**Product**
A small motorized tracked vehicle, a toy tank, that a child builds from blocks. It has a barrel to aim by hand.

**Who and why**
Our brand sells building-block kits to families with children from six years. They ask for a model that drives itself and whose pieces can be reused in other models. It is made for us under contract, 100,000 a year.

**It must**
- Drive straight forward and back, and stop, from controls on the vehicle. Steering and remote control are not needed.
- Run on 6 V from replaceable household cells.
- Reach at least 0.15 m/s on a level floor with fresh cells.
- Climb a 10 degree ramp.
- Clear at least 4 mm under the body.
- Hold the barrel wherever the child leaves it.
- Go together and come apart by hand, without glue.

**Limits**
- Width: 125 mm.
- Length: 240 mm with the barrel level.
- Height: 85 mm with the barrel lowered.
- Mass: 260 g with cells.

**Safety and environment**
- Indoor use. EN 71, ASTM F963 and IEC 62115 apply.
- The cells are reached only with a tool, and no loose fastener is left to be lost.
- The cells stay in after a 0.8 m drop.
- A jammed drive or a cell put in backwards must do no harm.

**Must fit our block system**
- Pitch 8 mm; studs 4.8 mm across and 1.8 mm high.
- Bricks 9.6 mm high, plates 3.2 mm.
- Pin holes 4.9 mm, with a recess 6.2 mm across and 0.8 mm deep, 5.8 mm above a brick's base.
- Cross axles 4.7 mm over the tips, arms 1.8 mm.

**The maker**
A contract toy factory with its own toolroom, electronics line, pad printing, ultrasonic welding and moulding. Nearby suppliers do die casting, springs, turning, pressed metal, rubber, plating and packaging.

## Design

**What the tracks have to pull**

I size the drive at the mass limit. 260 g weighs 2.55 N. A 10 degree ramp takes 2.55 × sin 10° = 0.44 N, and I allow 0.3 of the weight, 0.77 N, for friction in the tracks. That makes 1.2 N. The other hard cases are a held vehicle, a drop onto the battery compartment, and a six-year-old's fingers on every joint.

Steering isn't asked for, so one motor turns both tracks. A second motor unit would add about 30 g to an estimated 230 g and use up the whole mass allowance.

**Fitting motor and tracks across 125 mm**

The chassis is eleven studs long and eight wide, 88 × 64 mm. Two rails with a hole at every stud carry the axles, and cross bricks and plates tie them together. With 23.2 mm tracks outside the rails, the vehicle is 112.4 mm wide. Ten studs would give 128.4 mm, which is too much.

The motor unit lies across the chassis. It is 47.8 mm long, and the rails leave 48.2 mm. I would like it on the nose axle, but that axle has to run right through to carry both sprockets, and a 24 mm case there would hit the front cross bricks. So the unit sits 24 mm behind and drives a 24-tooth gear. This meshes with an equal gear on the nose axle: at module 1 their centres are exactly three studs apart. The nose gears are also the track sprockets. The 40-tooth rear sprockets idle.

The far track is driven through the nose axle, which winds up a little. On the ramp it carries half of 14.5 N mm over 89 mm. With G about 900 MPa and J about 15 mm⁴ that is under 3 degrees, a steady lag that doesn't affect straight running.

**A gear that turns the wrong way inside the track**

The middle gear turns against the track around it. A straight run from nose to rear sprocket would pass its teeth by only 0.6 mm, and there is no tensioner. So a free nylon roller runs beside each middle gear. Its 27.8 mm rim carries the links by their cheeks and holds the bars at least 1.5 mm off the teeth. A 33.8 mm rim backs the inner part of the tread.

A one-piece rubber band would be quicker to fit, but its length suits one wheel layout only. Clip-on links suit any model. Each has a 1.4 mm bar and two sprung hooks with a 1.25 mm mouth; 42 links at 6.2 mm make a track. The bars sit in every second tooth gap, so one turn of the nose axle lays 12 × 6.2 = 74.4 mm.

All the wheel axles stand on one row of holes. With wheels of different size the chassis leans nose down by 4.6 degrees, and the track lies flat from roller to rear sprocket. I accept the lean because it keeps the rails standard.

**64 to 1 in a 24 mm case**

A bought 130 motor gives about 0.7 mN m at rated load. At 90 % efficiency a stage, three planetary stages of 4 to 1 give 0.7 × 64 × 0.73 = 33 mN m, or 2.7 N at the sprocket's 12 mm radius. Two stages would give 0.7 × 16 × 0.81 = 9 mN m, 0.76 N, so the ramp's 1.2 N would overload the motor. Four would run at most 12,500 / 256 = 49 rpm, or 0.06 m/s.

Each stage has a 12-tooth sun, three 12-tooth planets and a 36-tooth ring, at module 0.5. The pressure angle is 25 degrees, because 12 teeth would be undercut at 20. The gears are acetal and run in one nylon ring moulded into the housing.

A stalled motor would give 95 mN m, 7.9 N at the track. That is over three times the vehicle's weight, so on a floor the tracks slip first.

**Cells on top**

6 V means four alkaline cells in series. AA cells weigh about 23 g each against 11.5 g for AAA. The extra 46 g would bring the vehicle to 276 g, so I use AAA.

They don't fit between the rails: cell, spring and contacts need 49.1 mm. There are 48.2 mm across, and less lengthwise between the motor and the rear axle. They go in a box on the deck, four abreast under the board. Two layers would add about 11 mm to a 75 mm vehicle and break the height limit.

Two of the box's four lug beams carry it, one at each end, and four pins hold these to the chassis. The cell door is underneath, so the box must be pulled off to change cells. That is the price of clear controls on the lid.

The board has forward, stop, reverse and power buttons, and is to get a small controller and an H-bridge. The motor draws 0.27 A at rated load and 0.6 A stalled. The controller opens the bridge after one second over 0.35 A, because a fuse alone may bear the stall current. In the bay, a rib beside each plus plate lets only a cell's pip touch it.

A flat twin lead runs from a keyed plug on the box to the motor. A crimped sleeve takes the pull, and a fold of slack under the box lets it lift off with the plug in.

**Plastic that grips, and lets go**

At 100,000 vehicles and 84 links each, 8.4 million links a year, I mould all the plastic pieces that we make. Bricks, armour and box are ABS, which is stiff and holds its size. The cell door is polycarbonate, which takes a harder blow. Pins, axles, gears and links are acetal, which springs and slides. Rollers, housing and motor plate are nylon. The contacts are stamped brass, nickel plated.

Cross holes grip two tips of the axle by 0.09 mm. With ±0.04 mm on each piece, 0.01 to 0.17 mm is left, so these moulds must be tuned. A gear grips over a 2.4 mm waist only, which eases the push, but not yet enough for a child. On the wheel axles, the spacer bushes and middle gears go on to round stops, and the sprockets against the bushes, so nothing has to be measured.

The barrel is an 11-stud axle in a connector whose slit eye grips the armour axle. About 1.7 g of axle at 48 mm and 0.4 g of muzzle at 92 mm make 1.2 mN m. I estimate the eye's friction at 10 mN m.

**Who assembles what**

The factory builds the motor unit and the box. Planets and carriers drop into the housing stage by stage, in view. The motor follows, centred by its plate before the pinion reaches the planets, and two screws close the case. Three screws close the box through tray and board.

The child pushes the drive axle into the motor and the stub axle into the far rail, then pins the motor between the rails, which shuts both axles in. Plates and bricks are pressed on next, and the long axles, bushes, rollers and gears follow. Then come the tracks, armour and barrel, and last the box and plug. All that the child has built is meant to come apart in reverse.

**Against the brief**

The model that follows doesn't yet have the softer gear hubs and the tighter barrel eye that I ask for here. They can't wait: they hold up its release.

- Width: met, 112.4 mm of 125.
- Length: met, about 213 mm of 240 with the barrel level.
- Height: met, about 75 mm of 85.
- Mass: estimated at 230 g; to be tested on a scale.
- Supply: met, four AAA cells, 6 V.
- Controls: forward, stop and reverse are on the lid; the controller and bridge behind them have yet to be drawn on the board.
- Speed: met by calculation. At 5.2 V the motor unit runs free at 169 rpm and stalls at 82 mN m. The level floor takes 0.77 N × 12 mm = 9.2 mN m, which leaves 150 rpm × 74.4 mm = 0.186 m/s for the 0.15.
- Ramp: the drive has 2.7 N for 1.2 N. Grip of hard acetal treads on a smooth ramp is to be tested; under tan 10° = 0.18 they need rubber pads.
- Clearance: met, 4.5 mm for the 4, at the front plates' lower edge.
- Barrel: missed at the loosest grip, where the eye's friction falls to 10 × 0.01 / 0.09 = 1.1 mN m for the barrel's 1.2. The eye needs a smaller bore, then is to be tested as it wears.
- Building by hand: missed so far. I estimate 40 N to push a gear on, which is a lot for a six-year-old. At the tightest grip it would be 40 × 0.17 / 0.09 = 76 N, which is too much. The gears' hubs must spring more softly; how far has to be tried with children, as a loose gear may then creep along its axle. The push on the bushes and into the motor's hub, and the pull on the box's four pins, must be worked out too.
- Block system: met, all its sizes are used as given.
- Cells behind a tool: met, one screw that stays in the door.
- Drop: to be tested. For an ABS door with a 3.2 mm ear I estimate 30 MPa at the ear and 1.2 mm of bow at 100 N from the cells. But 46 g from 0.8 m bring 0.36 J; if the door alone stops them, that makes √(2 × 0.36 J × 100 N / 1.2 mm) = 245 N and 74 MPa, and ABS bears about 45. So the ear is 4.2 mm thick and the door polycarbonate, which is about as stiff and bears about 60. At 100 N the ear then has 30 × (3.2 / 4.2)² = 17 MPa. I put half of the bow in the ear, so 0.6 + 0.6 × (3.2 / 4.2)³ = 0.87 mm is left, and the stiffer door takes 288 N and 50 MPa. With three quarters in the ear it would be 56 MPa. The contacts and the ribs beside them end 0.4 mm above the ear, and the screw's neck is long enough to stay in it. But the recess for the screw's head leaves 2.2 mm of the ear, and the stress there has yet to be calculated before release.
- Jam and reversed cell: the ribs in the bay are there, but the controller, bridge and fuse have yet to be drawn on the board; then to be tested, with the standards.
- Volume: every made plastic piece comes from a mould. Cavities and cycle times for 100,000 vehicles a year are still to be worked out and costed.

The weak spots I accept are the box that comes off for new cells and the tracks without a tensioner. The many close grips that depend on mould tuning stay open until hubs and eye are changed.

design.py (build123d, millimetres) builds the pieces and their assembly, and ends with product, the parts list, where each made piece names the folder of its shop programs. Its other words: bodies: what moves as one, the first standing still; joins: how the copies of a body hold; joints: a tree, each at 0 in the pose drawn; holds_by: the pair that keeps a setting, or hand, or load; stops: copies that meet at the end of a range; loops: pins that close a linkage; couples: gears, screws, belts and cables; rolls: how it runs on the floor; cables: drawn only; order: each copy with the way it comes from, and how far; show: about six seconds of the product at work; set: formed after fitting; along: threaded on before the wire is fixed; limp: a chain's hinge; yearly: how many are made in a year; spec: the ratings, loads, sizes and flows of such a product; turn: leaves its place by turning; drives: what moves each axis; tolerances: datums, sizes and fits that matter, by piece. Part 1 of 3:

FILE: design.py
"""Motorized tracked building-block vehicle: one motor drives both link tracks through the nose axle."""

import math
from itertools import cycle

from build123d import *


# ---- Block system: studs, pin holes and cross axles of the 8 mm standard
UNIT = 8
GAP = 0.1  # each piece stands this far inside its place on the grid
WIDTH = UNIT - 2 * GAP
PLATE, BRICK = 3.2, 9.6
STUD_D, STUD_H, STUD_BORE = 4.8, 1.8, 3
GRIP, GRIP_L = 0.09, 2.4  # interference of studs and cross holes: some is left at the limits of both pieces' bands, and springy walls take it up
SEAT, SEAT_DEPTH, SEAT_WALL, SEAT_RIB = STUD_D - GRIP, 2.1, 1.1, 0.8
HOLE_D, HOLE_UP = 4.9, 5.8
RECESS_D, RECESS = 6.2, 0.8
BOSS_D = 7.4
AXLE_D, AXLE_ARM, AXLE_CORNER, CROSS_PLAY = 4.7, 1.8, 0.4, 0.07
PIN_D, PIN_BORE, PIN_SLOT = 4.8, 3.1, 1.4
COLLAR_D, LIP_D, LIP_W, LIP_RAMP, RIB_D = 6, 5.2, 3.2, 30, 4.94
PRONG_L, SHORT_PRONG_L = 6.4, 4.8
WAIST_D = 6.3  # the bushes' waist leaves a wall that fills
LEAD_IN = 0.3
DRAFT, ROUND_DRAFT = 0.6, 1
SLOPE = math.tan(math.radians(DRAFT))
SCREW_D, SCREW_L, SCREW_PILOT, SCREW_CLEAR, SCREW_BOSS = 2.2, 13, 1.75, 2.4, 4.4

# ---- Chassis: x across, y back from the front face, z up from the row of axle holes
LONG, WIDE = 11, 8  # studs
LENGTH = LONG * UNIT
RAIL_X = (WIDE - 1) * UNIT / 2
RAIL_Z = -HOLE_UP
CROSS_Z = RAIL_Z + BRICK
MOUNT_Z = CROSS_Z + BRICK
MOUNT_LONG, MOUNT_SOCKETS = 6, [(-UNIT, -UNIT / 2), (UNIT, -UNIT / 2)]
DECK_Z = MOUNT_Z + BRICK + STUD_H
NOSE_Y, DRIVE_Y, REAR_Y = 0.5 * UNIT, 3.5 * UNIT, 10.5 * UNIT
WHEELBASE = REAR_Y - NOSE_Y
NOSE_AXLE_L, REAR_AXLE_L = 13 * UNIT, 12 * UNIT
DRIVE_AXLE_L, STUB_AXLE_L = 3.5 * UNIT, 3.25 * UNIT
BUSH_STOP_D, GEAR_STOP_D, STOP_L = 4.6, 4, 0.8

# ---- Gears and tracks
MODULE, SMALL_TEETH, LARGE_TEETH, TOOTH_THINNER = 1, 24, 40, 0.15
FACE, WEB, RIM, TIE, HUB = 4, 1.6, 1.6, 2.6, 6
TOOTH_BEVEL, HUB_SLIT, HUB_SLIT_L = 0.8, 1, 13
TRACK_X, TRACK_W = 44.6, 23.2
AXLE_STOP_X = RAIL_X + UNIT / 2 + GAP  # leaves the long axles 0.2 of end play at each rail
SPACER_L = TRACK_X - WIDTH / 2 - AXLE_STOP_X  # fills the room from the axle's stop to the sprocket
BUSH_X = AXLE_STOP_X + SPACER_L / 2
LINKS, PITCH, HOOK_AT = 42, 6.2, 6.15  # the hooks' play lets a link stand 6.05 to 6.25 from the next
BAR_D, HOOK_BORE, HOOK_MOUTH, HOOK_R, JAW_SLOT = 1.4, 1.6, 1.25, 1.6, 1
CHEEK_X, CHEEK_T, CHEEK_L, CHEEK_R, CHEEK_PLAY, HOOK_T = 2.2, 1, 3.8, 1.4, 0.25, 1.5
HOOK_X = CHEEK_X + CHEEK_T + CHEEK_PLAY
TREAD_L, TREAD_UNDER, TREAD_TOP = 5.6, 1.7, 3.5
TREAD_FROM = HOOK_AT + HOOK_R - TREAD_L  # the tread ends with the hooks, so these pass the next tread as they clip on
LINK_IN, LINK_OUT = -115, 11  # how far a link folds on the next
TREAD_HOLE, GROOVE_W, GROOVE_FROM, GROOVE_DEPTH = 3, 2.8, 3.8, 0.9
ROLLER_D, ROLLER_BACK_D, ROLLER_BACK_W, ROLLER_WALL, ROLLER_PLAY = 27.8, 33.8, 5.4, 1.2, 0.15
ROLLER_STEP, ROLLER_END = TRACK_X - TRACK_W / 4 - BUSH_X, TRACK_X - FACE / 2 - 0.5 - BUSH_X  # from the middle of its hub
NOSE_R, REAR_R = (PITCH / 2 / math.sin(2 * math.pi / teeth) for teeth in (SMALL_TEETH, LARGE_TEETH))
MIDDLE_R = ROLLER_D / 2 + CHEEK_R + GAP / 2
TILT = math.degrees(math.asin((REAR_R - MIDDLE_R) / (REAR_Y - DRIVE_Y)))  # the tracks lie flat on the floor from the rollers to the rear
NOSE_SLOPE = math.degrees(math.asin((MIDDLE_R - NOSE_R) / (DRIVE_Y - NOSE_Y)))

# ---- Armour and barrel
BEAM_R = WIDTH / 2
ARMOUR_Y = -UNIT / 2
ARMOUR_Z = CROSS_Z + HOLE_UP + 2 * UNIT
ARMOUR_X = [-2 * UNIT, -UNIT, UNIT, 2 * UNIT]
ARMOUR_AXLE_L, BARREL_L = 8 * UNIT, 11 * UNIT
ELEVATION = 25
SOCKET_D, SOCKET_FLOOR, SOCKET_MOUTH = 7, 3.5, 9.6
EYE_D, EYE_SLIT = AXLE_D - 0.09, 1
MUZZLE_L, MUZZLE_WEB = 2 * UNIT, 1
BARREL_DOWN, BARREL_UP = -12.8, 94.4  # where it lies on the middle beam, and on the upper lug
WHEEL_D, WHEEL_T = 15, 3

# ---- Battery box, about the middle of its underside
BOX_Y, BOX_Z = LENGTH / 2, DECK_Z + GAP
BOX_W, BOX_L, BOX_H = 55.6, 61.2, 27.6
BOX_TOP_R, BOX_FOOT_R, BOX_EDGE_R = 7, 5, 0.8
WALL, SEAM = 1.5, 5.2
CEILING = BOX_H - WALL
ROOM_L = BOX_L - 2 * WALL
LUG_X, LUG_Y = 2 * UNIT, BOX_Y - UNIT / 2
LUG_LEVELS = [WIDTH / 2, WIDTH / 2 + 2 * UNIT]
LUG_BACK = LUG_Y - UNIT / 2  # where lug and box meet
TRUSS_X, TRUSS_RIB = 11, 1
RED_PIN, WHEEL_PIN = (-24, 8.6), (6, 14.5)  # y, z on the near and the far side
PAD_T = UNIT / 2 - GAP - RECESS
VENT_X, VENT_PITCH, VENT_W, VENT_APART = -15, 2.9, 1.3, 29.4
VENT_LENGTHS = [11.5, 11.5, 11.5, 11.5, 11.5, 8.8, 5.8, 2]
SQUARE_Y, BUTTON_Y, BUTTON_PITCH = 4, -24.4, 10.4
SMALL_CAP, WIDE_CAP, SQUARE_CAP = (3.9, 4.8), (9.2, 4.8), (10.8, 10.8)
BUTTONS = {"forward": (-BUTTON_PITCH, BUTTON_Y, SMALL_CAP), "stop": (0, BUTTON_Y, WIDE_CAP),
           "reverse": (BUTTON_PITCH, BUTTON_Y, SMALL_CAP), "power": (0, SQUARE_Y, SQUARE_CAP)}
CAP_PLAY, CAP_FLANGE, CAP_T, CAP_PROUD = 0.25, 0.6, 0.9, 0.4
PORT_X, PORT_Y, PORT_W, PORT_OUT, PORT_TOP, PORT_PLAY, PORT_LEAD = -31.7, -19.6, 11, -36.8, 21.2, 0.2, 0.4
PLUG_W, PLUG_L, PLUG_H, BOOT_H, BOOT_WALL, DIMPLE = 6.8, 8.4, 5.4, 0.6, 1, 1.2
SKIRT_W, SKIRT_L, SKIRT_H, PLUG_KEY = 4.6, 6.6, 4.2, 1.2
LEAD_D, LEAD_BEND = 1.2, 3.8  # flat twin lead of two AWG 28 cores, each in 0.4 of PVC

# ---- Inside the box: four IEC LR03 (AAA) cells under the board
CELL_D, CELL_L, CELL_PITCH, CELL_Z = 10.3, 44.3, 11, 6.8
CELL_X = [(k - 1.5) * CELL_PITCH for k in range(4)]
CONTACT_T, CONTACT_H, CONTACT_EDGE, TAG_W, TAG_H, TAG_X = 0.4, 7.6, 2.1, 1.4, 5.5, 19.3
END_W, BRIDGE_W = 6.2, CELL_PITCH + 2 * CONTACT_EDGE
END_X = CELL_X[3] - CONTACT_EDGE + END_W / 2
GUARD_W, GUARD_PROUD, GUARD_FOOT = 1.2, 0.6, 4.6  # an LR03's pip stands out 0.8 at least
SIGN_Y, SIGN_L, SIGN_W, SIGN_DEPTH = 19.5, 4, 1, 0.3
FOLD_R, FOLD_L, TAG_SLOT = 0.3, 1.9, 1
SPRING_D, SPRING_WIRE, SPRING_L, SPRING_FREE = 4, 0.4, 4, 6.5
BAY_W, BAY_L, BAY_H, BAY_Y, TRAY_WALL = 44.4, CELL_L + SPRING_L + 2 * CONTACT_T, 12.2, 2, 1.2
BAY_FRONT, BAY_BACK = BAY_Y - BAY_L / 2, BAY_Y + BAY_L / 2
DOOR_T, DOOR_PLAY, DOOR_SCREW_Y, DOOR_BOSS_D, DOOR_BOSS_H, HEAD_DEPTH = 1.3, 0.2, -25.5, 6.6, 4.2, 2
RIB_XS, RIB_W, DOOR_RIB, DOOR_SIDE_RIB, DOOR_REST_Y = (-CELL_PITCH, 0, CELL_PITCH), 1.4, 3.2, 1.8, 18.5  # the side ribs stay below the outer cells' flanks
DOOR_BAR_W, DOOR_BAR_OUT, DOOR_BAR_IN = BAY_W - 0.6, 1.6, 1
TABS, TAB_T, TAB_LEDGE = [(-21, 1.8), *[(x, 3) for x in RIB_XS], (21, 1.8)], 1.6, BAY_BACK + TRAY_WALL + GAP  # middle and width of each
CAPTIVE_L, NECK_D, NECK_L = 10, 1.5, 5.5
CASE_SCREWS = [(0, -18.6), (-CELL_PITCH, 9.5), (CELL_PITCH, 9.5)]
BOARD_Z, BOARD_T, BOARD_W, BOARD_FRONT, BOARD_BACK, BOARD_TONGUE = 15.2, 1.6, 44, -28.6, 13, 6.4
BOARD_TOP = BOARD_Z + BOARD_T
TAG_HOLE, HEADER_HOLE = 1.8, 0.8
SWITCH_W, SWITCH_BODY, SWITCH_H, SWITCH_BUTTON, SWITCH_SPAN, SWITCH_LEGS, SWITCH_TRAVEL = 6, 3.5, 8, 3.5, 9, 4.5, 0.25
HEADER_PITCH, HEADER_BAR, HEADER_PIN, HEADER_OUT, HEADER_TAIL, HEADER_GRIP, STRIP_H, STRIP_TAIL = 2, 1.5, 0.5, 2.4, 1.5, 0.04, 2.8, 2.8
PROP_APART, PROP_END = 4.8, PORT_X - 2.3

# ---- Motor unit: z is its axis, measured from the middle of the chassis
MOTOR_R, MOTOR_END = 12, 3 * UNIT - GAP
MOTOR_ROLL = -45  # the screw ears stand between the pin holes
EAR_R, EAR_D, EAR_END = 12.4, 5, 19.2

# ---- Inside the motor unit: a 130 motor and three planetary stages of 4 to 1
CAN_D, CAN_FLATS, CAN_L, CAN_CAP, CAN_BOSS, CAN_BOSS_H, CAN_FRONT = 20.1, 15.1, 25, 5, 6.1, 1.6, 5.5
SHAFT_D, SHAFT_L, TERMINAL_X, TERMINAL_L = 2, 9, 6.6, 3
FINE_MODULE, FINE_ANGLE, SUN_TEETH, PLANET_TEETH, RING_TEETH = 0.5, 25, 12, 12, 36
FINE_THINNER, POINT_THINNER, TOOTH_LEAD, RING_DRAFT = 0.06, 0.5, 0.35, 0.11
STAGE_RATIO = 1 + RING_TEETH // SUN_TEETH
ORBIT = FINE_MODULE * (SUN_TEETH + PLANET_TEETH) / 2
PLANET_FACE, CARRIER_T, CARRIER_D, PLANET_PIN, END_PLAY, RUN_PLAY = 2.7, 1.1, 16.9, 2, 0.1, 0.2
PINION_BORE, KNURL_D, KNURL_W, KNURL_RIDGES = SHAFT_D - 0.02, SHAFT_D + 0.08, 0.2, 8
GATE_RING, GATE_FLAT, GATE_GROOVE = 1.85, 0.55, 0.28
STAGE = PLANET_FACE + CARRIER_T + 3 * END_PLAY
STAGES = [CAN_FRONT + CAN_BOSS_H + k * STAGE for k in range(3)]
PILOT_R, PILOT_L, FLANGE_T, COVER_WALL = 10.3, 3.6, 1.2, 1.05  # the motor is centred before its pinion meets the planets
HOUSING_FROM = STAGES[0] - PILOT_L
THREAD_FROM, THREAD_TO = 8.5, 16.5
OUTPUT_D, RIB_GRIP, CAN_PLAY = 7.2, 4, 0.04
STUB_END = CAN_FRONT - CAN_L - CAN_BOSS_H - RUN_PLAY
LEAD_HOLE, SLEEVE_WALL, SLEEVE_L = (-8, 3), 0.4, 1.4
CAPACITOR_AT, CAPACITOR_D, CAPACITOR_T, LEG_D = (4.4, -5), 4, 2, 0.5

UP = Align.CENTER, Align.CENTER, Align.MIN
DOWN = Align.CENTER, Align.CENTER, Align.MAX


def polar(radius, degrees):
    return radius * math.cos(math.radians(degrees)), radius * math.sin(math.radians(degrees))


# ---- Shared outlines and features

def rims(part, diameter):
    return [e for e in part.edges().filter_by(GeomType.CIRCLE) if abs(2 * e.radius - diameter) < 0.001]


def cross(wide, arm, high):
    with BuildSketch() as outline:
        for tip, turn in ((wide, 0), (high, 90)):
            with BuildSketch():
                Circle(tip / 2)
                Rectangle(tip + 1, arm, rotation=turn, mode=Mode.INTERSECT)
        fillet(outline.vertices().sort_by_distance((0, 0, 0))[:4], AXLE_CORNER)
    return outline.sketch


AXLE_SECTION = cross(AXLE_D, AXLE_ARM, AXLE_D)
CROSS_HOLE = cross(AXLE_D - GRIP, AXLE_ARM + CROSS_PLAY, AXLE_D + CROSS_PLAY)  # the two tips on x grip and spring the hub oval; the flanks drive
CROSS_MOUTH = cross(AXLE_D + LEAD_IN, AXLE_ARM + 2 * GAP, AXLE_D + LEAD_IN)


def toothed(teeth, module, angle=20, thinner=0.1, addendum=0.9, dedendum=1.2):
    """Involute outline with the middle of a tooth gap on +x."""
    pitch = module * teeth / 2
    base, tip, root = pitch * math.cos(math.radians(angle)), pitch + addendum * module, pitch - dedendum * module
    start = max(base, root)

    def half(radius):
        involute = [math.tan(a) - a for a in (math.radians(angle), math.acos(min(1, base / radius)))]
        return 90 / teeth + math.degrees(involute[0] - involute[1] - thinner / 2 / pitch)

    with BuildSketch() as outline:
        with BuildLine():
            for k in range(teeth):
                middle, following = (k + 0.5) * 360 / teeth, (k + 1.5) * 360 / teeth
                for side in (-1, 1):
                    ThreePointArc(*[polar(r, middle + side * half(r)) for r in (start, pitch if start < pitch < tip else (start + tip) / 2, tip)])
                    if start > root:
                        Line(*[polar(r, middle + side * half(r)) for r in (root, start)])
                Line(polar(tip, middle - half(tip)), polar(tip, middle + half(tip)))
                Line(polar(root, middle + half(root)), polar(root, following - half(root)))
        make_face()
    return outline.sketch


def ring_room(wider, addendum, dedendum):
    return toothed(RING_TEETH, FINE_MODULE, FINE_ANGLE, -wider, addendum, dedendum).rotate(Axis.Z, 180 / RING_TEETH)


FINE_GEAR = toothed(SUN_TEETH, FINE_MODULE, FINE_ANGLE, FINE_THINNER)
FINE_POINTS = toothed(SUN_TEETH, FINE_MODULE, FINE_ANGLE, POINT_THINNER, 0)  # the teeth's ends, which find their gaps
RING_ROOM = ring_room(FINE_THINNER / 2, 1.15, 0.85)  # at the last stage, which bears most
RING_MOUTH = ring_room(FINE_THINNER / 2 + 2.2 * RING_DRAFT, 1.15 + RING_DRAFT / FINE_MODULE, 0.85 - RING_DRAFT / FINE_MODULE)  # half a degree of draft
RING_POINTS = ring_room(POINT_THINNER, 1.4, 0)


def pin_hole():
    """The room of a standard pin hole along z, with the collar's recess at both ends."""
    with BuildPart() as room:
        Cylinder(HOLE_D / 2, WIDTH)
        for end in (Plane.XY, Plane.YX):
            with Locations(end.offset(WIDTH / 2)):
                Cone(RECESS_D / 2, RECESS_D / 2 + GAP / 2, 2 * RECESS)
    return room.part


def cross_hole(length=WIDTH):
    """The room of a standard cross hole along z. It grips at its waist only, to ease a child's push."""
    with BuildPart() as room:
        extrude(CROSS_HOLE, GRIP_L / 2)
        loft([Plane.XY.offset(GRIP_L / 2) * CROSS_HOLE, Plane.XY.offset(length / 2) * CROSS_MOUTH], ruled=True)
        mirror(about=Plane.XY)
    return room.part


def stud(hollow):
    with BuildPart() as part:
        Cylinder(STUD_D / 2, STUD_H, align=UP)
        chamfer(part.edges().sort_by(Axis.Z)[-1], LEAD_IN)
        if hollow:
            with Locations((0, 0, STUD_H)):
                Cylinder(STUD_BORE / 2, STUD_H - LEAD_IN, align=DOWN, mode=Mode.SUBTRACT)
    return part.part


def stud_seats(long, wide):
    """The underside of a brick or plate: each stud is gripped by ribs on the thin walls, and by the tubes; posts only locate it."""
    with BuildSketch() as pocket:
        Rectangle(long * UNIT - 2 * (GAP + SEAT_WALL), wide * UNIT - 2 * (GAP + SEAT_WALL))
        with BuildSketch(mode=Mode.SUBTRACT):
            with GridLocations(UNIT, (wide - 1) * UNIT + SEAT + SEAT_WALL, long, 2):
                Rectangle(SEAT_RIB, 2 * SEAT_WALL)
            with GridLocations((long - 1) * UNIT + SEAT + SEAT_WALL, UNIT, 2, wide):
                Rectangle(2 * SEAT_WALL, SEAT_RIB)
            with GridLocations(UNIT, UNIT, long, wide):
                Circle(SEAT / 2, mode=Mode.SUBTRACT)
        with GridLocations(UNIT, UNIT, long - 1, 1):
            if wide == 1:
                Circle((UNIT - STUD_D) / 2, mode=Mode.SUBTRACT)
            else:
                Circle((UNIT * math.sqrt(2) - SEAT) / 2, mode=Mode.SUBTRACT)
                Circle(AXLE_D / 2)
    return pocket.sketch


def drafted_block(long, wide, high):
    """A block that is widest at z = 0, where its mould parts."""
    with BuildPart() as block:
        with BuildSketch():
            Rectangle(long, wide)
        extrude(amount=high / 2, both=True, taper=DRAFT)
    return block.part


def post(diameter, height, taper=DRAFT):
    """A round boss or core from z = 0 up, with draft."""
    with BuildPart() as part:
        with BuildSketch():
            Circle(diameter / 2)
        extrude(amount=height, taper=taper)
    return part.part


# ---- Plates and bricks

def plate(long, wide):
    seats, knob = stud_seats(long, wide), stud(hollow=False)
    with BuildPart() as part:
        with BuildSketch():
            Rectangle(long * UNIT - 2 * GAP, wide * UNIT - 2 * GAP)
        extrude(amount=PLATE, taper=DRAFT)
        extrude(seats, SEAT_DEPTH, mode=Mode.SUBTRACT)
        with Locations((0, 0, PLATE)), GridLocations(UNIT, UNIT, long, wide):
            add(knob)
    return part.part


def make_plate_2x8():
    return plate(WIDE, 2)


def make_plate_2x3():
    return plate(3, 2)


def make_plate_2x2():
    return plate(2, 2)


def make_plate_1x8():
    return plate(WIDE, 1)


def make_plate_1x3():
    return plate(3, 1)


def make_plate_1x2():
    return plate(2, 1)


def make_round_plate():
    knob = stud(hollow=True)
    with BuildPart() as part:
        add(post(WIDTH, PLATE))
        with BuildSketch():  # two flats grip the stud
            RectangleRounded(SEAT, STUD_D + 2 * GAP, 1.6)
        extrude(amount=SEAT_DEPTH, mode=Mode.SUBTRACT)
        with Locations((0, 0, PLATE)):
            add(knob)
    return part.part


def holed_brick(long, holes):
    seats, knob, hole = stud_seats(long, 1), stud(hollow=True), pin_hole()
    with BuildPart() as part:
        with BuildSketch():
            Rectangle(long * UNIT - 2 * GAP, WIDTH)
        extrude(amount=BRICK, taper=DRAFT)
        extrude(seats, SEAT_DEPTH, mode=Mode.SUBTRACT)
        with BuildSketch():  # cores between the holes keep the walls even
            with GridLocations(UNIT, UNIT, holes - 1, 1):
                if holes == long:
                    Circle(0.7)
                else:
                    SlotOverall(4.4, 1.3, rotation=90)
            if holes < long:
                with GridLocations(holes * UNIT + 1.6, UNIT, 2, 1):
                    RectangleRounded(2.8, 4.4, 0.65)
        extrude(amount=BRICK - WALL, taper=DRAFT, mode=Mode.SUBTRACT)
        with Locations(*[Pos((k - (holes - 1) / 2) * UNIT, 0, HOLE_UP) * Rot(90, 0, 0) for k in range(holes)]):
            add(hole, mode=Mode.SUBTRACT)
        with Locations((0, 0, BRICK)), GridLocations(UNIT, UNIT, long, 1):
            add(knob)
    return part.part


def make_rail():
    return holed_brick(LONG, LONG)


def make_cross_brick():
    return holed_brick(WIDE, WIDE - 1)


def make_mount_brick():
    """A 2 x 6 brick whose two upright sockets take the pins of a lug."""
    long, wide, wall = MOUNT_LONG * UNIT - 2 * GAP, 2 * UNIT - 2 * GAP, 1.15
    tube_d, socket_end = UNIT * math.sqrt(2) - SEAT, BRICK + STUD_H - WIDTH + RECESS
    knob = stud(hollow=True)
    with BuildPart() as part:
        with BuildSketch():
            Rectangle(long, wide)
        extrude(amount=BRICK, taper=DRAFT)
        with BuildSketch():
            Rectangle(long - 2 * wall, wide - 2 * wall)
        extrude(amount=BRICK - wall, taper=DRAFT, mode=Mode.SUBTRACT)
        with BuildSketch():  # ribs and tubes that grip the studs
            with GridLocations(UNIT, wide - wall, MOUNT_LONG, 2):
                Rectangle(1, wide - wall - UNIT - SEAT)
            with GridLocations(long - wall, UNIT, 2, 2):
                Rectangle(wide - wall - UNIT - SEAT, 1)
            Rectangle(long - wall, wide - wall, mode=Mode.INTERSECT)
        extrude(amount=BRICK - wall / 2, taper=-DRAFT)
        with GridLocations(2 * UNIT, UNIT, 3, 1):
            add(post(tube_d, BRICK - wall / 2, -ROUND_DRAFT))
            add(post(AXLE_D, BRICK - wall, ROUND_DRAFT), mode=Mode.SUBTRACT)
        with Locations(*[(x, y, socket_end) for x, y in MOUNT_SOCKETS]):
            add(post(BOSS_D - 0.4, BRICK - wall / 2 - socket_end, -2 * ROUND_DRAFT))
        with Locations(*[(x, y, BRICK) for x, y in MOUNT_SOCKETS]):
            Cylinder(BOSS_D / 2 + GAP, STUD_H, align=UP)
        with Locations(*[(x, y, BRICK + STUD_H - WIDTH / 2) for x, y in MOUNT_SOCKETS]):
            Cylinder(HOLE_D / 2, WIDTH, mode=Mode.SUBTRACT)
            with Locations((0, 0, WIDTH / 2)):
                Cone(RECESS_D / 2, RECESS_D / 2 + GAP / 2, 2 * RECESS, mode=Mode.SUBTRACT)
        with Locations((0, 0, BRICK)), GridLocations((MOUNT_LONG - 1) * UNIT, UNIT, 2, 2):
            add(knob)
    return part.part


# ---- Pins, axles and bushes, all along x

def pin_half(length):
    """One end of a pin, from the middle of the collar along +x: friction ribs, and two lips that are ramped both ways, for a child's pull."""
    seat, tip, run = length - GAP - RECESS, length - 2 * GAP, 1 / math.tan(math.radians(LIP_RAMP))
    crest = seat + run * (LIP_D - HOLE_D) / 2
    with BuildPart() as part:
        with BuildSketch():
            Polygon((seat - run * 2 * GAP, HOLE_D / 2 - 2 * GAP), (crest, LIP_D / 2), (crest + GAP / 2, LIP_D / 2), (tip, PIN_D / 2 - GAP),
                    (tip, HOLE_D / 2 - 2 * GAP), align=None)
        revolve(axis=Axis.X)
        Box(2 * length, 2 * LIP_D, LIP_W, mode=Mode.INTERSECT)
        with BuildSketch():
            Polygon((0, PIN_BORE / 2), (tip, PIN_BORE / 2), (tip, PIN_D / 2 - GAP), (tip - GAP, PIN_D / 2), (RECESS, PIN_D / 2),
                    (RECESS, COLLAR_D / 2), (0, COLLAR_D / 2), align=None)
        revolve(axis=Axis.X)
        with BuildSketch(Plane.YZ.offset(RECESS)):
            Circle(RIB_D / 2)
            Circle(PIN_D / 2 - 2 * GAP, mode=Mode.SUBTRACT)
            Rectangle(LIP_D, 0.8, mode=Mode.INTERSECT)
        extrude(amount=seat + GAP - RECESS)
        with Locations((0, LIP_D / 2, 0)):  # a flat on the collar takes the gate
            Box(2 * RECESS, 1, COLLAR_D, align=(Align.CENTER, Align.MIN, Align.CENTER), mode=Mode.SUBTRACT)
    return part.part


def prong_slots(tips, deep):
    """The slots that let the lips spring in, one at each of these ends."""
    with BuildSketch() as slots:
        with Locations(*[(x - math.copysign(2 * GAP, x), 0) for x in tips]):
            SlotOverall(2 * deep, PIN_SLOT)
    return slots.sketch


def make_pin():
    half, slots = pin_half(UNIT), prong_slots((-UNIT, UNIT), PRONG_L)
    with BuildPart() as part:
        add(half)
        mirror(about=Plane.YZ)
        extrude(slots, COLLAR_D, both=True, mode=Mode.SUBTRACT)
    return part.part


def make_short_pin():
    long_end, short_end, slots = pin_half(UNIT), pin_half(UNIT / 2), prong_slots((-UNIT / 2, UNIT), SHORT_PRONG_L)
    with BuildPart() as part:
        add(long_end)
        add(short_end, rotation=(0, 180, 0))
        extrude(slots, COLLAR_D, both=True, mode=Mode.SUBTRACT)
    return part.part


def axle(length):
    with BuildPart() as part:
        Cylinder(AXLE_D / 2 + GAP, length - 2 * GAP, rotation=(0, 90, 0))
        chamfer(part.edges().filter_by(GeomType.CIRCLE), LEAD_IN + 2 * GAP)
        extrude(Plane.YZ * AXLE_SECTION, length / 2, both=True, mode=Mode.INTERSECT)
    return part.part


def make_axle_pin():
    pin_end, axle_end, slot = pin_half(UNIT), axle(UNIT), prong_slots((UNIT,), PRONG_L)
    with BuildPart() as part:
        with Locations((-UNIT / 2, 0, 0)):
            add(axle_end)
        extrude(Plane.YZ * AXLE_SECTION, -UNIT / 2)
        add(pin_end)
        extrude(slot, COLLAR_D, both=True, mode=Mode.SUBTRACT)
    return part.part


def sprocket_axle(length):
    """The spacer bushes, and the sprockets behind them, are pressed on as far as two round stops."""
    shank = axle(length)
    with BuildPart() as part:
        add(shank)
        with Locations(Plane.YZ.offset(AXLE_STOP_X), Plane.ZY.offset(AXLE_STOP_X)):
            Cylinder(BUSH_STOP_D / 2, STOP_L, align=DOWN)
    return part.part


def make_nose_axle():
    return sprocket_axle(NOSE_AXLE_L)


def make_rear_axle():
    return sprocket_axle(REAR_AXLE_L)


def middle_axle(length, start):
    """From x = start outward, measured from the middle of the chassis. Its collar is shut in between the motor unit and the rail's recess,
    and the middle gear is pressed on as far as a round stop."""
    shank = axle(length)
    with BuildPart() as part:
        with Locations((start + length / 2 - GAP, 0, 0)):
            add(shank)
        with Locations(Plane.YZ.offset(MOTOR_END + GAP)):
            Cylinder(COLLAR_D / 2, RECESS, align=UP)
        with Locations(Plane.YZ.offset(TRACK_X - HUB / 2)):
            Cylinder(GEAR_STOP_D / 2, STOP_L, align=DOWN)
    return part.part


def make_drive_axle():
    return middle_axle(DRIVE_AXLE_L, CARRIER_Z[2] + SOCKET_WEB)


def make_armour_axle():
    return axle(ARMOUR_AXLE_L)


def make_barrel_axle():
    return axle(BARREL_L)


def make_stub_axle():
    """Its inner end runs in the motor's cover, as a second bearing."""
    return middle_axle(STUB_AXLE_L, -STUB_END)


def bush(length, flange, slit):
    with BuildPart() as part:
        with BuildSketch():
            Rectangle(length, BOSS_D / 2, align=(Align.CENTER, Align.MIN))
            with Locations((0, BOSS_D / 2)):
                RectangleRounded(length - 2 * flange, BOSS_D - WAIST_D, 0.5, mode=Mode.SUBTRACT)
        revolve(axis=Axis.X)
        fillet(part.edges().filter_by(GeomType.CIRCLE).group_by(SortBy.RADIUS)[-1], 0.25)
        extrude(Plane.YZ * CROSS_HOLE, length / 2, both=True, mode=Mode.SUBTRACT)
        with Locations(Plane.YZ.offset(length / 2), Plane.ZY.offset(length / 2)):
            Cone(AXLE_ARM * 0.75, AXLE_ARM, LEAD_IN, align=DOWN, mode=Mode.SUBTRACT)
        if slit:
            Box(length - 2 * flange - 2 * GAP, slit, BOSS_D, mode=Mode.SUBTRACT)
    return part.part


def make_bush():
    return bush(WIDTH, 1.3, 1)


def make_spacer():
    return bush(SPACER_L, 1.3, 1)


def make_half_bush():
    return bush(UNIT / 2 - GAP, 1, 0)


# ---- Gears and track

def gear(teeth, holes, spokes):
    """A toothed rim on a web, with a boss round each pin hole. The hub is slit to spring on its axle."""
    outline, hole, centre = toothed(teeth, MODULE, thinner=TOOTH_THINNER, addendum=1), pin_hole(), cross_hole(WIDTH)
    inside_rim, tip = MODULE * (teeth / 2 - 1.2) - RIM, MODULE * (teeth / 2 + 1)
    ties = [((x + u) / 2, (y + v) / 2) for x, y in holes for u, v in holes if (u, v) in ((x + UNIT, y), (x, y + UNIT))]
    with BuildPart() as part:
        Cylinder(inside_rim + GAP, WEB)
        with BuildSketch():
            with Locations(*holes):
                Circle(BOSS_D / 2 + GAP)
        extrude(amount=WIDTH / 2, both=True, taper=DRAFT)
        with BuildSketch():
            Rectangle(UNIT, UNIT)
            with Locations(*ties):
                Rectangle(TIE, TIE)
        extrude(amount=HUB / 2, both=True)
        with BuildSketch():  # the hub's ties reach the faces
            with PolarLocations(UNIT / 2, 4):
                Rectangle(1.6, TIE)
        extrude(amount=WIDTH / 2, both=True, taper=DRAFT)
        if spokes:
            with BuildSketch():
                with PolarLocations(inside_rim - UNIT / 2, spokes, 45):
                    Rectangle(UNIT + GAP, 1)
            extrude(amount=FACE / 2, both=True)
        with Locations(*holes):
            add(hole, mode=Mode.SUBTRACT)
        add(centre, mode=Mode.SUBTRACT)
        with Locations(Plane.XY.offset(HUB / 2), Plane.YX.offset(HUB / 2)):  # the bosses stand back from an axle's round stop, which bears on the hub
            Cylinder(GEAR_STOP_D / 2 + GAP, WIDTH, align=UP, mode=Mode.SUBTRACT)
        with BuildSketch():
            SlotOverall(HUB_SLIT_L, HUB_SLIT, rotation=90)
        extrude(amount=WIDTH / 2, both=True, taper=-DRAFT, mode=Mode.SUBTRACT)
        with BuildSketch():
            add(outline)
            Circle(inside_rim, mode=Mode.SUBTRACT)
        extrude(amount=FACE / 2, both=True)
        with BuildSketch(Plane.XZ):  # bevels lead the teeth in between the links' cheeks
            Polygon((tip - 2 * TOOTH_BEVEL, FACE / 2), (tip + 2 * TOOTH_BEVEL, FACE / 2 - 2 * TOOTH_BEVEL), (tip + 2 * TOOTH_BEVEL, FACE / 2), align=None)
            mirror(about=Plane.XZ)
        revolve(axis=Axis.Z, mode=Mode.SUBTRACT)
    return part.part


INNER_HOLES = [(x * UNIT / 2, y * UNIT / 2) for x in (-1, 1) for y in (-1, 1)]


def make_gear_24():
    return gear(SMALL_TEETH, INNER_HOLES, 0)


def make_gear_40():
    return gear(LARGE_TEETH, INNER_HOLES + [(3 * x, y) for x, y in INNER_HOLES] + [(x, 3 * y) for x, y in INNER_HOLES], 4)


def make_roller():
    """Runs free behind the middle gear, which turns against the track. It carries the links by their cheeks, close beside the teeth,
    and holds the bars 1.5 off these, so a link may tilt 16 degrees; the larger rim backs the tread's inner quarter."""
    with BuildPart() as part:
        with Locations((0, 0, ROLLER_STEP)):
            Cylinder(ROLLER_BACK_D / 2, ROLLER_BACK_W, align=DOWN)
            Cylinder(ROLLER_D / 2, ROLLER_END - ROLLER_STEP, align=UP)
            chamfer(rims(part, ROLLER_BACK_D) + [max(rims(part, ROLLER_D), key=lambda edge: edge.center().Z)], 2 * GAP)
            Cylinder(ROLLER_D / 2 - ROLLER_WALL, ROLLER_END - ROLLER_STEP, align=UP, mode=Mode.SUBTRACT)
        with Locations((0, 0, ROLLER_STEP - ROLLER_WALL)):
            Cylinder(ROLLER_BACK_D / 2 - ROLLER_WALL, ROLLER_BACK_W, align=DOWN, mode=Mode.SUBTRACT)
        Cylinder(BOSS_D / 2, SPACER_L - 2 * ROLLER_PLAY)
        Cylinder(HOLE_D / 2, SPACER_L, mode=Mode.SUBTRACT)
        chamfer(rims(part, HOLE_D), LEAD_IN)
        with PolarLocations(UNIT, 6):
            Cylinder(HOLE_D / 2, SPACER_L, mode=Mode.SUBTRACT)
    return part.part


def make_track_link():
    """The bar lies on the x axis, the hooks one pitch along y, the tread above. Each hook is two jaws that spring alike."""
    middle, lip = TREAD_FROM + TREAD_L / 2, HOOK_BORE / 2 + GAP
    with BuildPart() as part:
        with BuildSketch(Plane.YZ.offset(CHEEK_X)):  # narrow cheek
            Circle(CHEEK_R)
            Polygon((0, -CHEEK_R), (CHEEK_L, -CHEEK_R), (CHEEK_L, TREAD_UNDER), (TREAD_FROM, TREAD_UNDER), (TREAD_FROM, 1), (0, 1), align=None)
        extrude(amount=CHEEK_T)
        with Locations((CHEEK_X + CHEEK_T, TREAD_FROM, -CHEEK_R)):  # in line with the hooks, it makes a rail for the roller
            Box(CHEEK_PLAY + HOOK_T, HOOK_AT - HOOK_R - JAW_SLOT - TREAD_FROM, CHEEK_R + TREAD_UNDER, align=Align.MIN)
        with BuildSketch(Plane.YZ.offset(HOOK_X)) as hook:
            with Locations((HOOK_AT, -CHEEK_R)):
                Rectangle(2 * HOOK_R, CHEEK_R + TREAD_UNDER, align=(Align.CENTER, Align.MIN))
            fillet(hook.vertices().group_by(Axis.Y)[0], LEAD_IN)
            with Locations((HOOK_AT, 0)):
                Circle(HOOK_BORE / 2, mode=Mode.SUBTRACT)
                RectangleRounded(JAW_SLOT, TREAD_UNDER, 0.4, align=(Align.CENTER, Align.MIN), mode=Mode.SUBTRACT)
                Polygon((-HOOK_MOUTH / 2, 0), (-HOOK_MOUTH / 2, -BAR_D / 2), (-lip, -CHEEK_R), (lip, -CHEEK_R), (HOOK_MOUTH / 2, -BAR_D / 2), (HOOK_MOUTH / 2, 0),
                        align=None, mode=Mode.SUBTRACT)
        extrude(amount=HOOK_T)
        mirror(about=Plane.YZ)
        Cylinder(BAR_D / 2, 2 * (HOOK_X + HOOK_T), rotation=(0, 90, 0))
        with BuildSketch(Plane.YZ) as tread:
            with Locations((middle, TREAD_UNDER)):
                Rectangle(TREAD_L, TREAD_TOP - TREAD_UNDER, align=(Align.CENTER, Align.MIN))
            fillet(tread.vertices().group_by(Axis.Y)[-1], 0.45)
        extrude(amount=TRACK_W / 2, both=True)
        with BuildSketch(Plane.XY.offset(TREAD_TOP)):
            with Locations((-TRACK_W / 2, middle), (TRACK_W / 2, middle)):
                RectangleRounded(TRACK_W - 2 * GROOVE_FROM, GROOVE_W, 0.7)
        extrude(amount=-GROOVE_DEPTH, mode=Mode.SUBTRACT)
        with Locations((0, middle, TREAD_UNDER)):
            Cylinder(TREAD_HOLE / 2, TREAD_TOP, align=UP, mode=Mode.SUBTRACT)
    return part.part


# ---- Armour, barrel and fittings

def make_armour_beam():
    """Three holes along y: a cross hole and a pin hole along z, and a cross hole along x at the foot."""
    hole, crossed = pin_hole(), cross_hole()
    with BuildPart() as part:
        with BuildSketch():
            with Locations((0, UNIT)):
                Circle(WIDTH / 2)
                Rectangle(WIDTH, 3 * UNIT, align=(Align.CENTER, Align.MAX))
        extrude(amount=WIDTH / 2, both=True, taper=ROUND_DRAFT)
        with BuildSketch(Plane.YZ):
            with Locations((-UNIT, 0)):
                Circle(WIDTH / 2)
                Rectangle(3 * UNIT, WIDTH, align=(Align.MIN, Align.CENTER))
        extrude(amount=UNIT, both=True, mode=Mode.INTERSECT)
        with BuildSketch(Plane.XY.offset(WIDTH / 2), Plane.XY.offset(-WIDTH / 2)):  # cored between the holes
            with Locations((0, -UNIT / 2 - 0.6)):
                RectangleRounded(WIDTH - 2, 1.4, 0.4)
        extrude(amount=1.6, both=True, mode=Mode.SUBTRACT)
        add(hole, mode=Mode.SUBTRACT)
        with Locations((0, UNIT, 0), Pos(0, -UNIT, 0) * Rot(0, 90, 0)):
            add(crossed, mode=Mode.SUBTRACT)
    return part.part


def make_barrel_connector():
    """Its slit eye springs on the armour axle, so the barrel stays where it is put."""
    with BuildPart() as part:
        with BuildSketch() as outline:
            Circle(BEAM_R)
            Rectangle(BEAM_R, 2 * BEAM_R, align=(Align.MIN, Align.CENTER))
            fillet(outline.vertices().group_by(Axis.X)[-1], 0.6)
        extrude(amount=WIDTH / 2, both=True, taper=DRAFT)
        with Locations(Plane.YZ):
            Cylinder(SOCKET_D / 2, SOCKET_MOUTH, align=UP)
        fillet(part.edges().sort_by(Axis.X)[-1], LEAD_IN)
        Cylinder(EYE_D / 2, WIDTH, mode=Mode.SUBTRACT)
        chamfer(rims(part, EYE_D), LEAD_IN)
        with BuildSketch():
            with PolarLocations(BEAM_R, 1, 225):
                Rectangle(BEAM_R, EYE_SLIT)
        extrude(amount=WIDTH / 2, both=True, taper=-ROUND_DRAFT, mode=Mode.SUBTRACT)
        extrude(Plane.YZ.offset(SOCKET_FLOOR) * CROSS_HOLE, SOCKET_MOUTH, mode=Mode.SUBTRACT)
    return part.part


def make_muzzle():
    with BuildPart() as part:
        Cylinder(BOSS_D / 2, MUZZLE_L, rotation=(0, 90, 0))
        chamfer(part.edges().filter_by(GeomType.CIRCLE), LEAD_IN)
        with BuildSketch(Plane.YZ):
            with PolarLocations(5.6, 4, 45):
                Circle(2.5)
        extrude(amount=MUZZLE_L / 2, both=True, mode=Mode.SUBTRACT)
        for start in (MUZZLE_WEB / 2, -MUZZLE_L - MUZZLE_WEB / 2):
            extrude(Plane.YZ.offset(start) * CROSS_HOLE, MUZZLE_L, mode=Mode.SUBTRACT)
    return part.part


def make_lug_beam():
    """Five holes long: three upright, and one across at each end. It is cored from the top and from one side."""
    hole, block = pin_hole(), drafted_block(6 * UNIT, WIDTH, WIDTH + 1)
    with BuildPart() as part:
        with BuildSketch(Plane.XZ):
            SlotCenterToCenter(2 * LUG_X, WIDTH)
        extrude(amount=UNIT, both=True)
        add(block, mode=Mode.INTERSECT)
        with BuildSketch(Plane.XY.offset(WIDTH / 2)):
            Rectangle(2 * LUG_X - 5, WIDTH - 2.3)
            with GridLocations(UNIT, UNIT, 3, 1):
                Circle(BOSS_D / 2, mode=Mode.SUBTRACT)
            with GridLocations(UNIT, UNIT, 2, 1):
                Rectangle(2, 1.6, mode=Mode.SUBTRACT)
        extrude(amount=-1.4, mode=Mode.SUBTRACT)
        with BuildSketch(Plane.XZ.offset(WIDTH / 2)):
            with GridLocations(2 * LUG_X - 7.4, UNIT, 2, 1):
                Rectangle(2.6, 4.2)
            with GridLocations(2 * LUG_X, UNIT, 2, 1):
                Circle(WIDTH / 2, mode=Mode.SUBTRACT)
        extrude(amount=-0.6, mode=Mode.SUBTRACT)
        with GridLocations(UNIT, UNIT, 3, 1):
            add(hole, mode=Mode.SUBTRACT)
        with Locations(*[Pos(x, 0, 0) * Rot(90, 0, 0) for x in (-LUG_X, LUG_X)]):
            add(hole, mode=Mode.SUBTRACT)
    return part.part


def make_orange_wheel():
    hole = pin_hole()
    with BuildPart() as part:
        with Locations((0, 0, -WIDTH / 2)):
            Cylinder(WHEEL_D / 2, WHEEL_T, align=UP)
            fillet(part.edges().filter_by(GeomType.CIRCLE), 0.9)
            add(post(WIDTH, WIDTH, ROUND_DRAFT))
        with BuildSketch(Plane.XY.offset((WHEEL_T - WIDTH) / 2)):
            with PolarLocations(5.2, 6):
                SlotOverall(3.8, 2, rotation=90)
        extrude(amount=WHEEL_T / 2, both=True, taper=-2 * ROUND_DRAFT, mode=Mode.SUBTRACT)
        add(hole, mode=Mode.SUBTRACT)
    return part.part


# ---- Battery box

def box_section(inset):
    """The box's outline across, or that of its room when set in by the wall."""
    side, top = BOX_W / 2 - inset, BOX_H - inset
    lean = side - (top - SEAM) * SLOPE
    with BuildSketch(Plane.XZ) as section:
        Polygon((side, inset), (side, SEAM), (lean, top), (-lean, top), (-side, SEAM), (-side, inset), align=None)
        fillet(section.vertices().group_by(Axis.Y)[-1], BOX_TOP_R - inset)
        fillet(section.vertices().group_by(Axis.Y)[0], BOX_FOOT_R - inset)
    return section.sketch


def box_room():
    """All that the shell leaves free: its inside, and the underside between its end walls."""
    inside = box_section(WALL)
    with BuildPart() as room:
        extrude(inside, BOX_L, both=True)
        Box(2 * BOX_W, BOX_L, SEAM, align=UP)
        with BuildSketch():
            Rectangle(2 * BOX_W, ROOM_L)
        extrude(amount=BOX_H, taper=DRAFT, mode=Mode.INTERSECT)
    return room.part


def truss_pockets():
    with BuildSketch(Plane.XY.offset(LUG_LEVELS[1] + WIDTH / 2)) as pockets:
        for x in (-TRUSS_X / 2, TRUSS_X / 2):
            half, deep = TRUSS_X / 2 - TRUSS_RIB, LUG_BACK - GAP - BOX_L / 2 - TRUSS_RIB
            Polygon((x - half, -BOX_L / 2), (x, -BOX_L / 2 - deep), (x + half, -BOX_L / 2), align=None)
    return pockets.sketch


def lug_stand():
    """What stands out from the front wall to carry two lug beams: a cored bar below, a truss and two sockets above."""
    wall, face, (low, high) = BOX_L / 2, LUG_BACK - GAP, LUG_LEVELS
    reach, pockets = face - wall, truss_pockets()
    with BuildPart() as stand:
        with BuildSketch(Plane.XZ.offset(wall)):
            with Locations((0, low)):
                SlotCenterToCenter(2 * LUG_X, WIDTH)
        extrude(amount=reach, taper=DRAFT)
        with BuildSketch(Plane.XZ.offset(face)):
            with Locations((0, low)):
                RectangleRounded(2 * LUG_X - WIDTH, WIDTH - 2.6, 1)
        extrude(amount=-reach, taper=DRAFT, mode=Mode.SUBTRACT)
        with BuildSketch(Plane.XZ.offset(wall)):
            with Locations((0, high)):
                Rectangle(2 * TRUSS_X + TRUSS_RIB, WIDTH)
        extrude(amount=reach, taper=DRAFT)
        with BuildSketch(Plane.XY.offset(high)):
            rib, valley = TRUSS_RIB / 2, -wall - TRUSS_RIB / 2
            Polygon((0, valley), (-TRUSS_X / 2 + rib, -face), (TRUSS_X / 2 - rib, -face), align=None)
            Polygon((TRUSS_X - rib - GAP, valley - rib), (TRUSS_X / 2 + rib, -face), (TRUSS_X - rib, -face), align=None)
            mirror(about=Plane.YZ)
        extrude(amount=WIDTH / 2, both=True, mode=Mode.SUBTRACT)
        extrude(pockets, WIDTH - TRAY_WALL, dir=(0, 0, -1), taper=DRAFT, mode=Mode.SUBTRACT)
        for x in (-LUG_X, LUG_X):
            with Locations(Pos(x, -wall, high) * Rot(90, 0, 0)):
                add(post(WIDTH, reach))
            with Locations((x, -face, high)):
                Box(UNIT, 2 * RECESS, WIDTH, align=UP, mode=Mode.SUBTRACT)
    return stand.part


def plug_outline(play):
    """The plug's skirt, or the port's opening. One corner is cut, so the plug goes in one way only."""
    with BuildSketch() as outline:
        Rectangle(SKIRT_W + 2 * play, SKIRT_L + 2 * play)
        chamfer(outline.vertices().group_by(Axis.X)[0].sort_by(Axis.Y)[-1], PLUG_KEY + play * (2 - math.sqrt(2)))
    return outline.sketch


def lead_outline(play):
    """Two cores side by side along y."""
    with BuildSketch() as outline:
        SlotCenterToCenter(LEAD_D, LEAD_D + 2 * play, rotation=90)
    return outline.sketch


def port_block(inset):
    """The plug's socket on the far side, or the room in it."""
    with BuildPart() as block:
        with BuildSketch(Plane.XY.offset(SEAM)) as outline:
            with Locations((PORT_OUT + inset, PORT_Y)):
                Rectangle(-PORT_OUT - BOX_W / 2 + WALL / 2 + inset, PORT_W - 2 * inset, align=(Align.MIN, Align.CENTER))
            fillet(outline.vertices().group_by(Axis.X)[0], 1.6 - inset)
        extrude(amount=PORT_TOP - inset - SEAM, taper=DRAFT)
    return block.part


def make_box_shell():
    outside, room, stand = box_section(0), box_room(), lug_stand()
    opening, mouth = (Pos(PORT_X, PORT_Y, PORT_TOP - PORT_LEAD + up) * plug_outline(PORT_PLAY + up) for up in (0, PORT_LEAD))
    port, port_room, mid_wall = port_block(0), port_block(TRAY_WALL), box_section(WALL / 2)
    with BuildPart() as part:
        extrude(outside, BOX_L / 2, both=True)
        fillet([e for e in part.edges() if abs(e.center().Y) > BOX_L / 2 - GAP and e.center().Z > GAP], BOX_EDGE_R)
        add(port)
        add(room, mode=Mode.SUBTRACT)
        add(port_room, mode=Mode.SUBTRACT)
        extrude(opening, -TRAY_WALL, mode=Mode.SUBTRACT)  # it guides the plug before that meets the socket
        loft([opening, mouth], ruled=True, mode=Mode.SUBTRACT)
        for turn in (0, 180):
            add(stand, rotation=(0, 0, turn))
        for side, (y, z) in ((1, RED_PIN), (-1, WHEEL_PIN)):  # pin holes in the sides, each through a pad
            with BuildPart():
                with BuildSketch(Plane.XY.offset(z - BOSS_D / 2 + LEAD_IN)):
                    with Locations((side * (BOX_W / 2 - PAD_T + 1.1), y)):
                        Rectangle(2, UNIT)
                extrude(amount=BOX_H, taper=-DRAFT)
                extrude(mid_wall, BOX_L, both=True, mode=Mode.INTERSECT)
            with Locations(Pos(side * (BOX_W - WIDTH) / 2 - side * GAP, y, z) * Rot(0, 90, 0)):
                Cylinder(HOLE_D / 2, WIDTH, mode=Mode.SUBTRACT)
                with Locations((0, 0, side * WIDTH / 2)):
                    Cylinder(RECESS_D / 2, 2 * RECESS, mode=Mode.SUBTRACT)
        for y in (-1, 1):  # pin holes in the ends
            with Locations(*[Pos(x, y * (LUG_BACK - UNIT / 2), z) * Rot(90, 0, 0) for x in (-LUG_X, LUG_X) for z in LUG_LEVELS]):
                Cylinder(HOLE_D / 2, WIDTH, mode=Mode.SUBTRACT)
                with Locations((0, 0, -y * WIDTH / 2)):
                    Cylinder(RECESS_D / 2, 2 * RECESS, mode=Mode.SUBTRACT)
        with Locations(*[(x, y, BOARD_TOP) for x, y in CASE_SCREWS]):
            add(post(SCREW_BOSS, CEILING - BOARD_TOP, -DRAFT))
            Cylinder(SCREW_PILOT / 2, CEILING - BOARD_TOP, align=UP, mode=Mode.SUBTRACT)
        with BuildSketch(Plane.XY.offset(CEILING)):
            for k, length in enumerate(VENT_LENGTHS):
                with Locations((VENT_X + k * VENT_PITCH, SQUARE_Y)), GridLocations(0, VENT_APART, 1, 2):
                    SlotOverall(length, VENT_W, rotation=90)
            for x, y, (wide, long) in BUTTONS.values():
                with Locations((x, y)):
                    RectangleRounded(wide + 2 * CAP_PLAY, long + 2 * CAP_PLAY, 0.5)
        extrude(amount=WALL, mode=Mode.SUBTRACT)
    return part.part


def bay_room():
    """The cells' room, open downward."""
    with BuildPart() as room:
        with BuildSketch(Plane.XY.offset(BAY_H)):
            with Locations((0, BAY_Y)):
                Rectangle(BAY_W, BAY_L)
        extrude(amount=-BAY_H, taper=-DRAFT)
    return room.part


def door_ear(play):
    """The screw's boss, on a bar across the door's front."""
    with BuildSketch() as outline:
        with Locations((0, DOOR_SCREW_Y)):
            Circle(DOOR_BOSS_D / 2 + play)
            Rectangle(DOOR_BOSS_D + 2 * play, DOOR_BOSS_D / 2 + play, align=(Align.CENTER, Align.MIN))
        with Locations((0, BAY_FRONT - DOOR_BAR_OUT - play)):
            Rectangle(DOOR_BAR_W + 2 * play, DOOR_BAR_OUT + DOOR_BAR_IN + 2 * play, align=(Align.CENTER, Align.MIN))
        fillet(outline.vertices().filter_by_position(Axis.Y, BAY_FRONT - DOOR_BAR_OUT - 2 * DOOR_PLAY, BAY_FRONT), 0.8)
    return outline.sketch


CONTACTS = [(-1, -END_X, END_W), (-1, 0, BRIDGE_W), (-1, END_X, END_W), (1, -CELL_PITCH, BRIDGE_W), (1, CELL_PITCH, BRIDGE_W)]  # end of the bay, middle, width
PLUS_ENDS = [(-1 if k % 2 else 1, x) for k, x in enumerate(CELL_X)]
TAGS = [(-1, x) for x in (-TAG_X, *CELL_X[1:3], TAG_X)] + [(1, x) for x in CELL_X]
CONTACT_Y = {-1: BAY_FRONT + CONTACT_T / 2, 1: BAY_BACK - CONTACT_T / 2}


def plus_guard():
    """A rib that stands out along y from the middle of the bay's end wall. Its foot is ramped, so the cell slides past."""
    with BuildPart() as rib:
        with BuildSketch(Plane.XY.offset(BAY_H)):
            Rectangle(GUARD_W, TRAY_WALL / 2 + CONTACT_T + GUARD_PROUD, align=(Align.CENTER, Align.MIN))
        extrude(amount=GUARD_FOOT - BAY_H, taper=DRAFT)
        chamfer(rib.edges().group_by(Axis.Z)[0].sort_by(Axis.Y)[-1], CONTACT_T + GUARD_PROUD + GAP)
    return rib.part

def make_cell_tray():
    """The box's underside with the bay for the cells."""
    outside, inside, bay, ear = box_section(0), box_section(TRAY_WALL), bay_room(), door_ear(DOOR_PLAY)
    mid_wall, guard = box_section(TRAY_WALL / 2), plus_guard()
    roof, lip_x, long = BAY_H + TRAY_WALL, BOX_W / 2 - WALL - GAP, ROOM_L - 3 * GAP
    with BuildPart() as part:
        extrude(outside, long / 2, both=True)
        Box(2 * BOX_W, BOX_L, SEAM, align=UP, mode=Mode.INTERSECT)
        with BuildSketch(Plane.XY.offset(SEAM)) as tongue:  # shuts the plug's socket from below
            with Locations((PORT_OUT, PORT_Y)):
                Rectangle(-PORT_OUT - BOX_W / 2 + TRAY_WALL, PORT_W, align=(Align.MIN, Align.CENTER))
            fillet(tongue.vertices().group_by(Axis.X)[0], 1.6)
        extrude(amount=-TRAY_WALL)
        with BuildPart(mode=Mode.SUBTRACT):
            extrude(inside, BOX_L, both=True)
            with BuildSketch(Plane.XY.offset(SEAM)):
                Rectangle(2 * (lip_x - 1), 2 * BOX_L)
            extrude(amount=-SEAM, taper=ROUND_DRAFT, mode=Mode.INTERSECT)
        with BuildSketch(Plane.XY.offset(SEAM)):  # lips locate the shell
            with Locations(*[(side * (lip_x - 0.5), y) for side in (-1, 1) for y in (-7, 20)]):
                Rectangle(1, 10)
        extrude(amount=1.5, taper=ROUND_DRAFT)
        with BuildSketch(Plane.XY.offset(TRAY_WALL / 2)):
            with Locations((0, BAY_Y)):
                RectangleRounded(BAY_W + 2 * TRAY_WALL + 2 * GAP, BAY_L + 2 * TRAY_WALL + 2 * GAP, 1)
        extrude(amount=roof - TRAY_WALL / 2, taper=DRAFT)
        with Locations((0, -long / 2, TRAY_WALL)):  # hood over the door's ear
            Box(DOOR_BOSS_D + 2 * (TRAY_WALL + DOOR_PLAY), long / 2 + BAY_FRONT - GAP, DOOR_BOSS_H - DOOR_PLAY, align=(Align.CENTER, Align.MIN, Align.MIN))
        with Locations((0, BAY_FRONT - GAP, TRAY_WALL)):  # and over its bar
            Box(BAY_W + 2 * TRAY_WALL, DOOR_BAR_OUT + TRAY_WALL, DOOR_BOSS_H - DOOR_PLAY, align=(Align.CENTER, Align.MAX, Align.MIN))
        with BuildPart():  # two props under the board's tongue, beside the socket
            with BuildSketch(Plane.XY.offset(BOARD_Z)):
                with Locations((PROP_END, PORT_Y)), GridLocations(0, PROP_APART, 1, 2):
                    Rectangle(-PROP_END - (BAY_W + TRAY_WALL) / 2, 1, align=(Align.MIN, Align.CENTER))
            extrude(amount=-BOARD_Z, taper=-DRAFT)
            with BuildPart(mode=Mode.INTERSECT):
                extrude(mid_wall, BOX_L, both=True)
                with Locations((0, 0, SEAM - TRAY_WALL / 2)):
                    Box(2 * BOX_W, BOX_L, BOX_H, align=UP)
        with Locations((0, DOOR_SCREW_Y, DOOR_BOSS_H)):
            add(post(SCREW_BOSS + 4 * GAP, roof - DOOR_BOSS_H, 1.5 * ROUND_DRAFT))
        add(bay, mode=Mode.SUBTRACT)
        extrude(ear, DOOR_BOSS_H, mode=Mode.SUBTRACT)
        with Locations((0, -long / 2, 0)):
            Box(DOOR_BOSS_D + 2 * DOOR_PLAY, DOOR_BOSS_D, DOOR_BOSS_H, align=UP, mode=Mode.SUBTRACT)
        with Locations((0, DOOR_SCREW_Y, 0)):
            Cylinder(SCREW_PILOT / 2, BAY_H, align=UP, mode=Mode.SUBTRACT)
            Cone(SCREW_CLEAR / 2 + GAP, SCREW_CLEAR / 2 - GAP / 2, HEAD_DEPTH + NECK_L - LEAD_IN, align=UP, mode=Mode.SUBTRACT)
        for x, wide in TABS:  # windows for the door's tabs
            with Locations((x, BAY_BACK, 0)):
                Box(wide + 2 * DOOR_PLAY, 2 * (TAB_LEDGE - BAY_BACK), DOOR_T + TAB_T + DOOR_PLAY, align=UP, mode=Mode.SUBTRACT)
        for y, thick, deep in ((-BAY_L / 4, 1, 3), (BAY_L / 3, 1, 3), (BAY_FRONT + 0.7, 1.6, 1.5), (BAY_BACK - 0.7, 1.6, 1.5)):
            with BuildSketch(Plane.XZ.offset(-y)):  # cradles; those at the ends are grooved for the contacts
                with Locations((0, BAY_H - deep / 2)):
                    Rectangle(BAY_W + 1, deep)
                with Locations(*[(x, CELL_Z) for x in CELL_X]):
                    Circle(CELL_D / 2 + 2 * GAP, mode=Mode.SUBTRACT)
            extrude(amount=thick / 2, both=True)
        for end, x in PLUS_ENDS:  # a guard beside each plus plate lets only a pip touch it, so a cell that lies the wrong way stays open
            with Locations(Pos(x - CONTACT_EDGE - GAP - GUARD_W / 2, BAY_Y + end * (BAY_L + TRAY_WALL) / 2, 0) * Rot(0, 0, 90 + end * 90)):
                add(guard)
            with BuildSketch(Plane.XY.offset(BAY_H)):  # the polarity signs of IEC 62115
                with Locations((x, BAY_Y + end * SIGN_Y)):
                    Rectangle(SIGN_W, SIGN_L)
                with Locations((x, BAY_Y)), GridLocations(0, 2 * SIGN_Y, 1, 2):
                    Rectangle(SIGN_L, SIGN_W)
            extrude(amount=SIGN_DEPTH, mode=Mode.SUBTRACT)
        for end, x, wide in CONTACTS:
            with Locations((x, CONTACT_Y[end] - end * GAP / 2, BAY_H)):
                Box(wide + 2 * GAP, CONTACT_T + GAP, 2, align=DOWN, mode=Mode.SUBTRACT)
        with Locations(*[(x, BAY_Y + end * (BAY_L - TAG_SLOT) / 2, BAY_H - GAP) for end, x in TAGS]):
            Box(TAG_W + 2 * DOOR_PLAY, TAG_SLOT, TRAY_WALL + GAP, align=UP, mode=Mode.SUBTRACT)
        with Locations(*[(x, y, roof) for x, y in CASE_SCREWS]):
            Cylinder(SCREW_BOSS / 2 + GAP, BOARD_Z - roof, align=UP)
            Cylinder(SCREW_CLEAR / 2, BAY_H, mode=Mode.SUBTRACT)
        with Locations((0, BAY_FRONT - 0.5, roof), (0, SQUARE_Y, roof)):  # ribs back the board under the buttons
            Box(2 * BUTTON_PITCH + SWITCH_W, 1, BOARD_Z - roof, align=UP)
    return part.part


def make_cell_door():
    """Five tabs at the back, and at the front a bar with a sunk screw whose thread keeps it in the door."""
    ear = door_ear(0)
    with BuildPart() as part:
        with Locations((0, BAY_Y, 0)):
            Box(BAY_W - GAP, BAY_L - GAP, DOOR_T, align=UP)
        fillet(part.edges().filter_by(Axis.Z), 0.5)
        extrude(ear, DOOR_BOSS_H, taper=DRAFT)
        with Locations((0, DOOR_SCREW_Y, 0)):
            Cylinder(DOOR_BOSS_D / 2 - 1, HEAD_DEPTH, align=UP, mode=Mode.SUBTRACT)
            Cylinder(SCREW_PILOT / 2, DOOR_BOSS_H, align=UP, mode=Mode.SUBTRACT)
        with Locations(*[(x, BAY_Y, DOOR_T) for x in RIB_XS]):  # ribs between and beside the cells run from the bar to the tabs
            Box(RIB_W, BAY_L - DOOR_BAR_IN - 2 * GAP, DOOR_RIB, align=UP)
        with Locations((0, BAY_Y, DOOR_T)), GridLocations(DOOR_BAR_W - RIB_W, 0, 2, 1):
            Box(RIB_W - 2 * GAP, BAY_L - DOOR_BAR_IN - 2 * GAP, DOOR_SIDE_RIB, align=UP)
        for x, wide in TABS:
            with Locations((x, BAY_BACK - DOOR_BAR_IN - 2 * GAP, DOOR_T)):
                Box(wide, ROOM_L / 2 - BAY_BACK + DOOR_BAR_IN, TAB_T, align=(Align.CENTER, Align.MIN, Align.MIN))
        with Locations((0, BAY_Y, DOOR_T)), GridLocations(0, 2 * DOOR_REST_Y, 1, 2):  # the cells rest close to bar and tabs
            Box(DOOR_BAR_W - RIB_W, RIB_W, CELL_Z - CELL_D / 2 - DOOR_T - GAP, align=UP)
    return part.part


def cap(size):
    """It rests on its switch, with play under the lid."""
    wide, long = size
    with BuildPart() as part:
        with BuildSketch():
            RectangleRounded(wide + 2 * CAP_FLANGE, long + 2 * CAP_FLANGE, 0.8)
        extrude(amount=CAP_T)
        with BuildSketch():
            RectangleRounded(wide, long, 0.4)
        extrude(amount=BOX_H + CAP_PROUD - BOARD_TOP - SWITCH_H)
        chamfer(part.faces().sort_by(Axis.Z)[-1].edges(), 0.2)
        if long > SWITCH_W:  # cored round the pad that presses the switch
            with BuildSketch():
                RectangleRounded(wide - 2.4, long - 2.4, 0.8)
                Circle(SWITCH_BUTTON / 2 - LEAD_IN, mode=Mode.SUBTRACT)
            extrude(amount=WALL, mode=Mode.SUBTRACT)
    return part.part


def make_small_cap():
    return cap(SMALL_CAP)
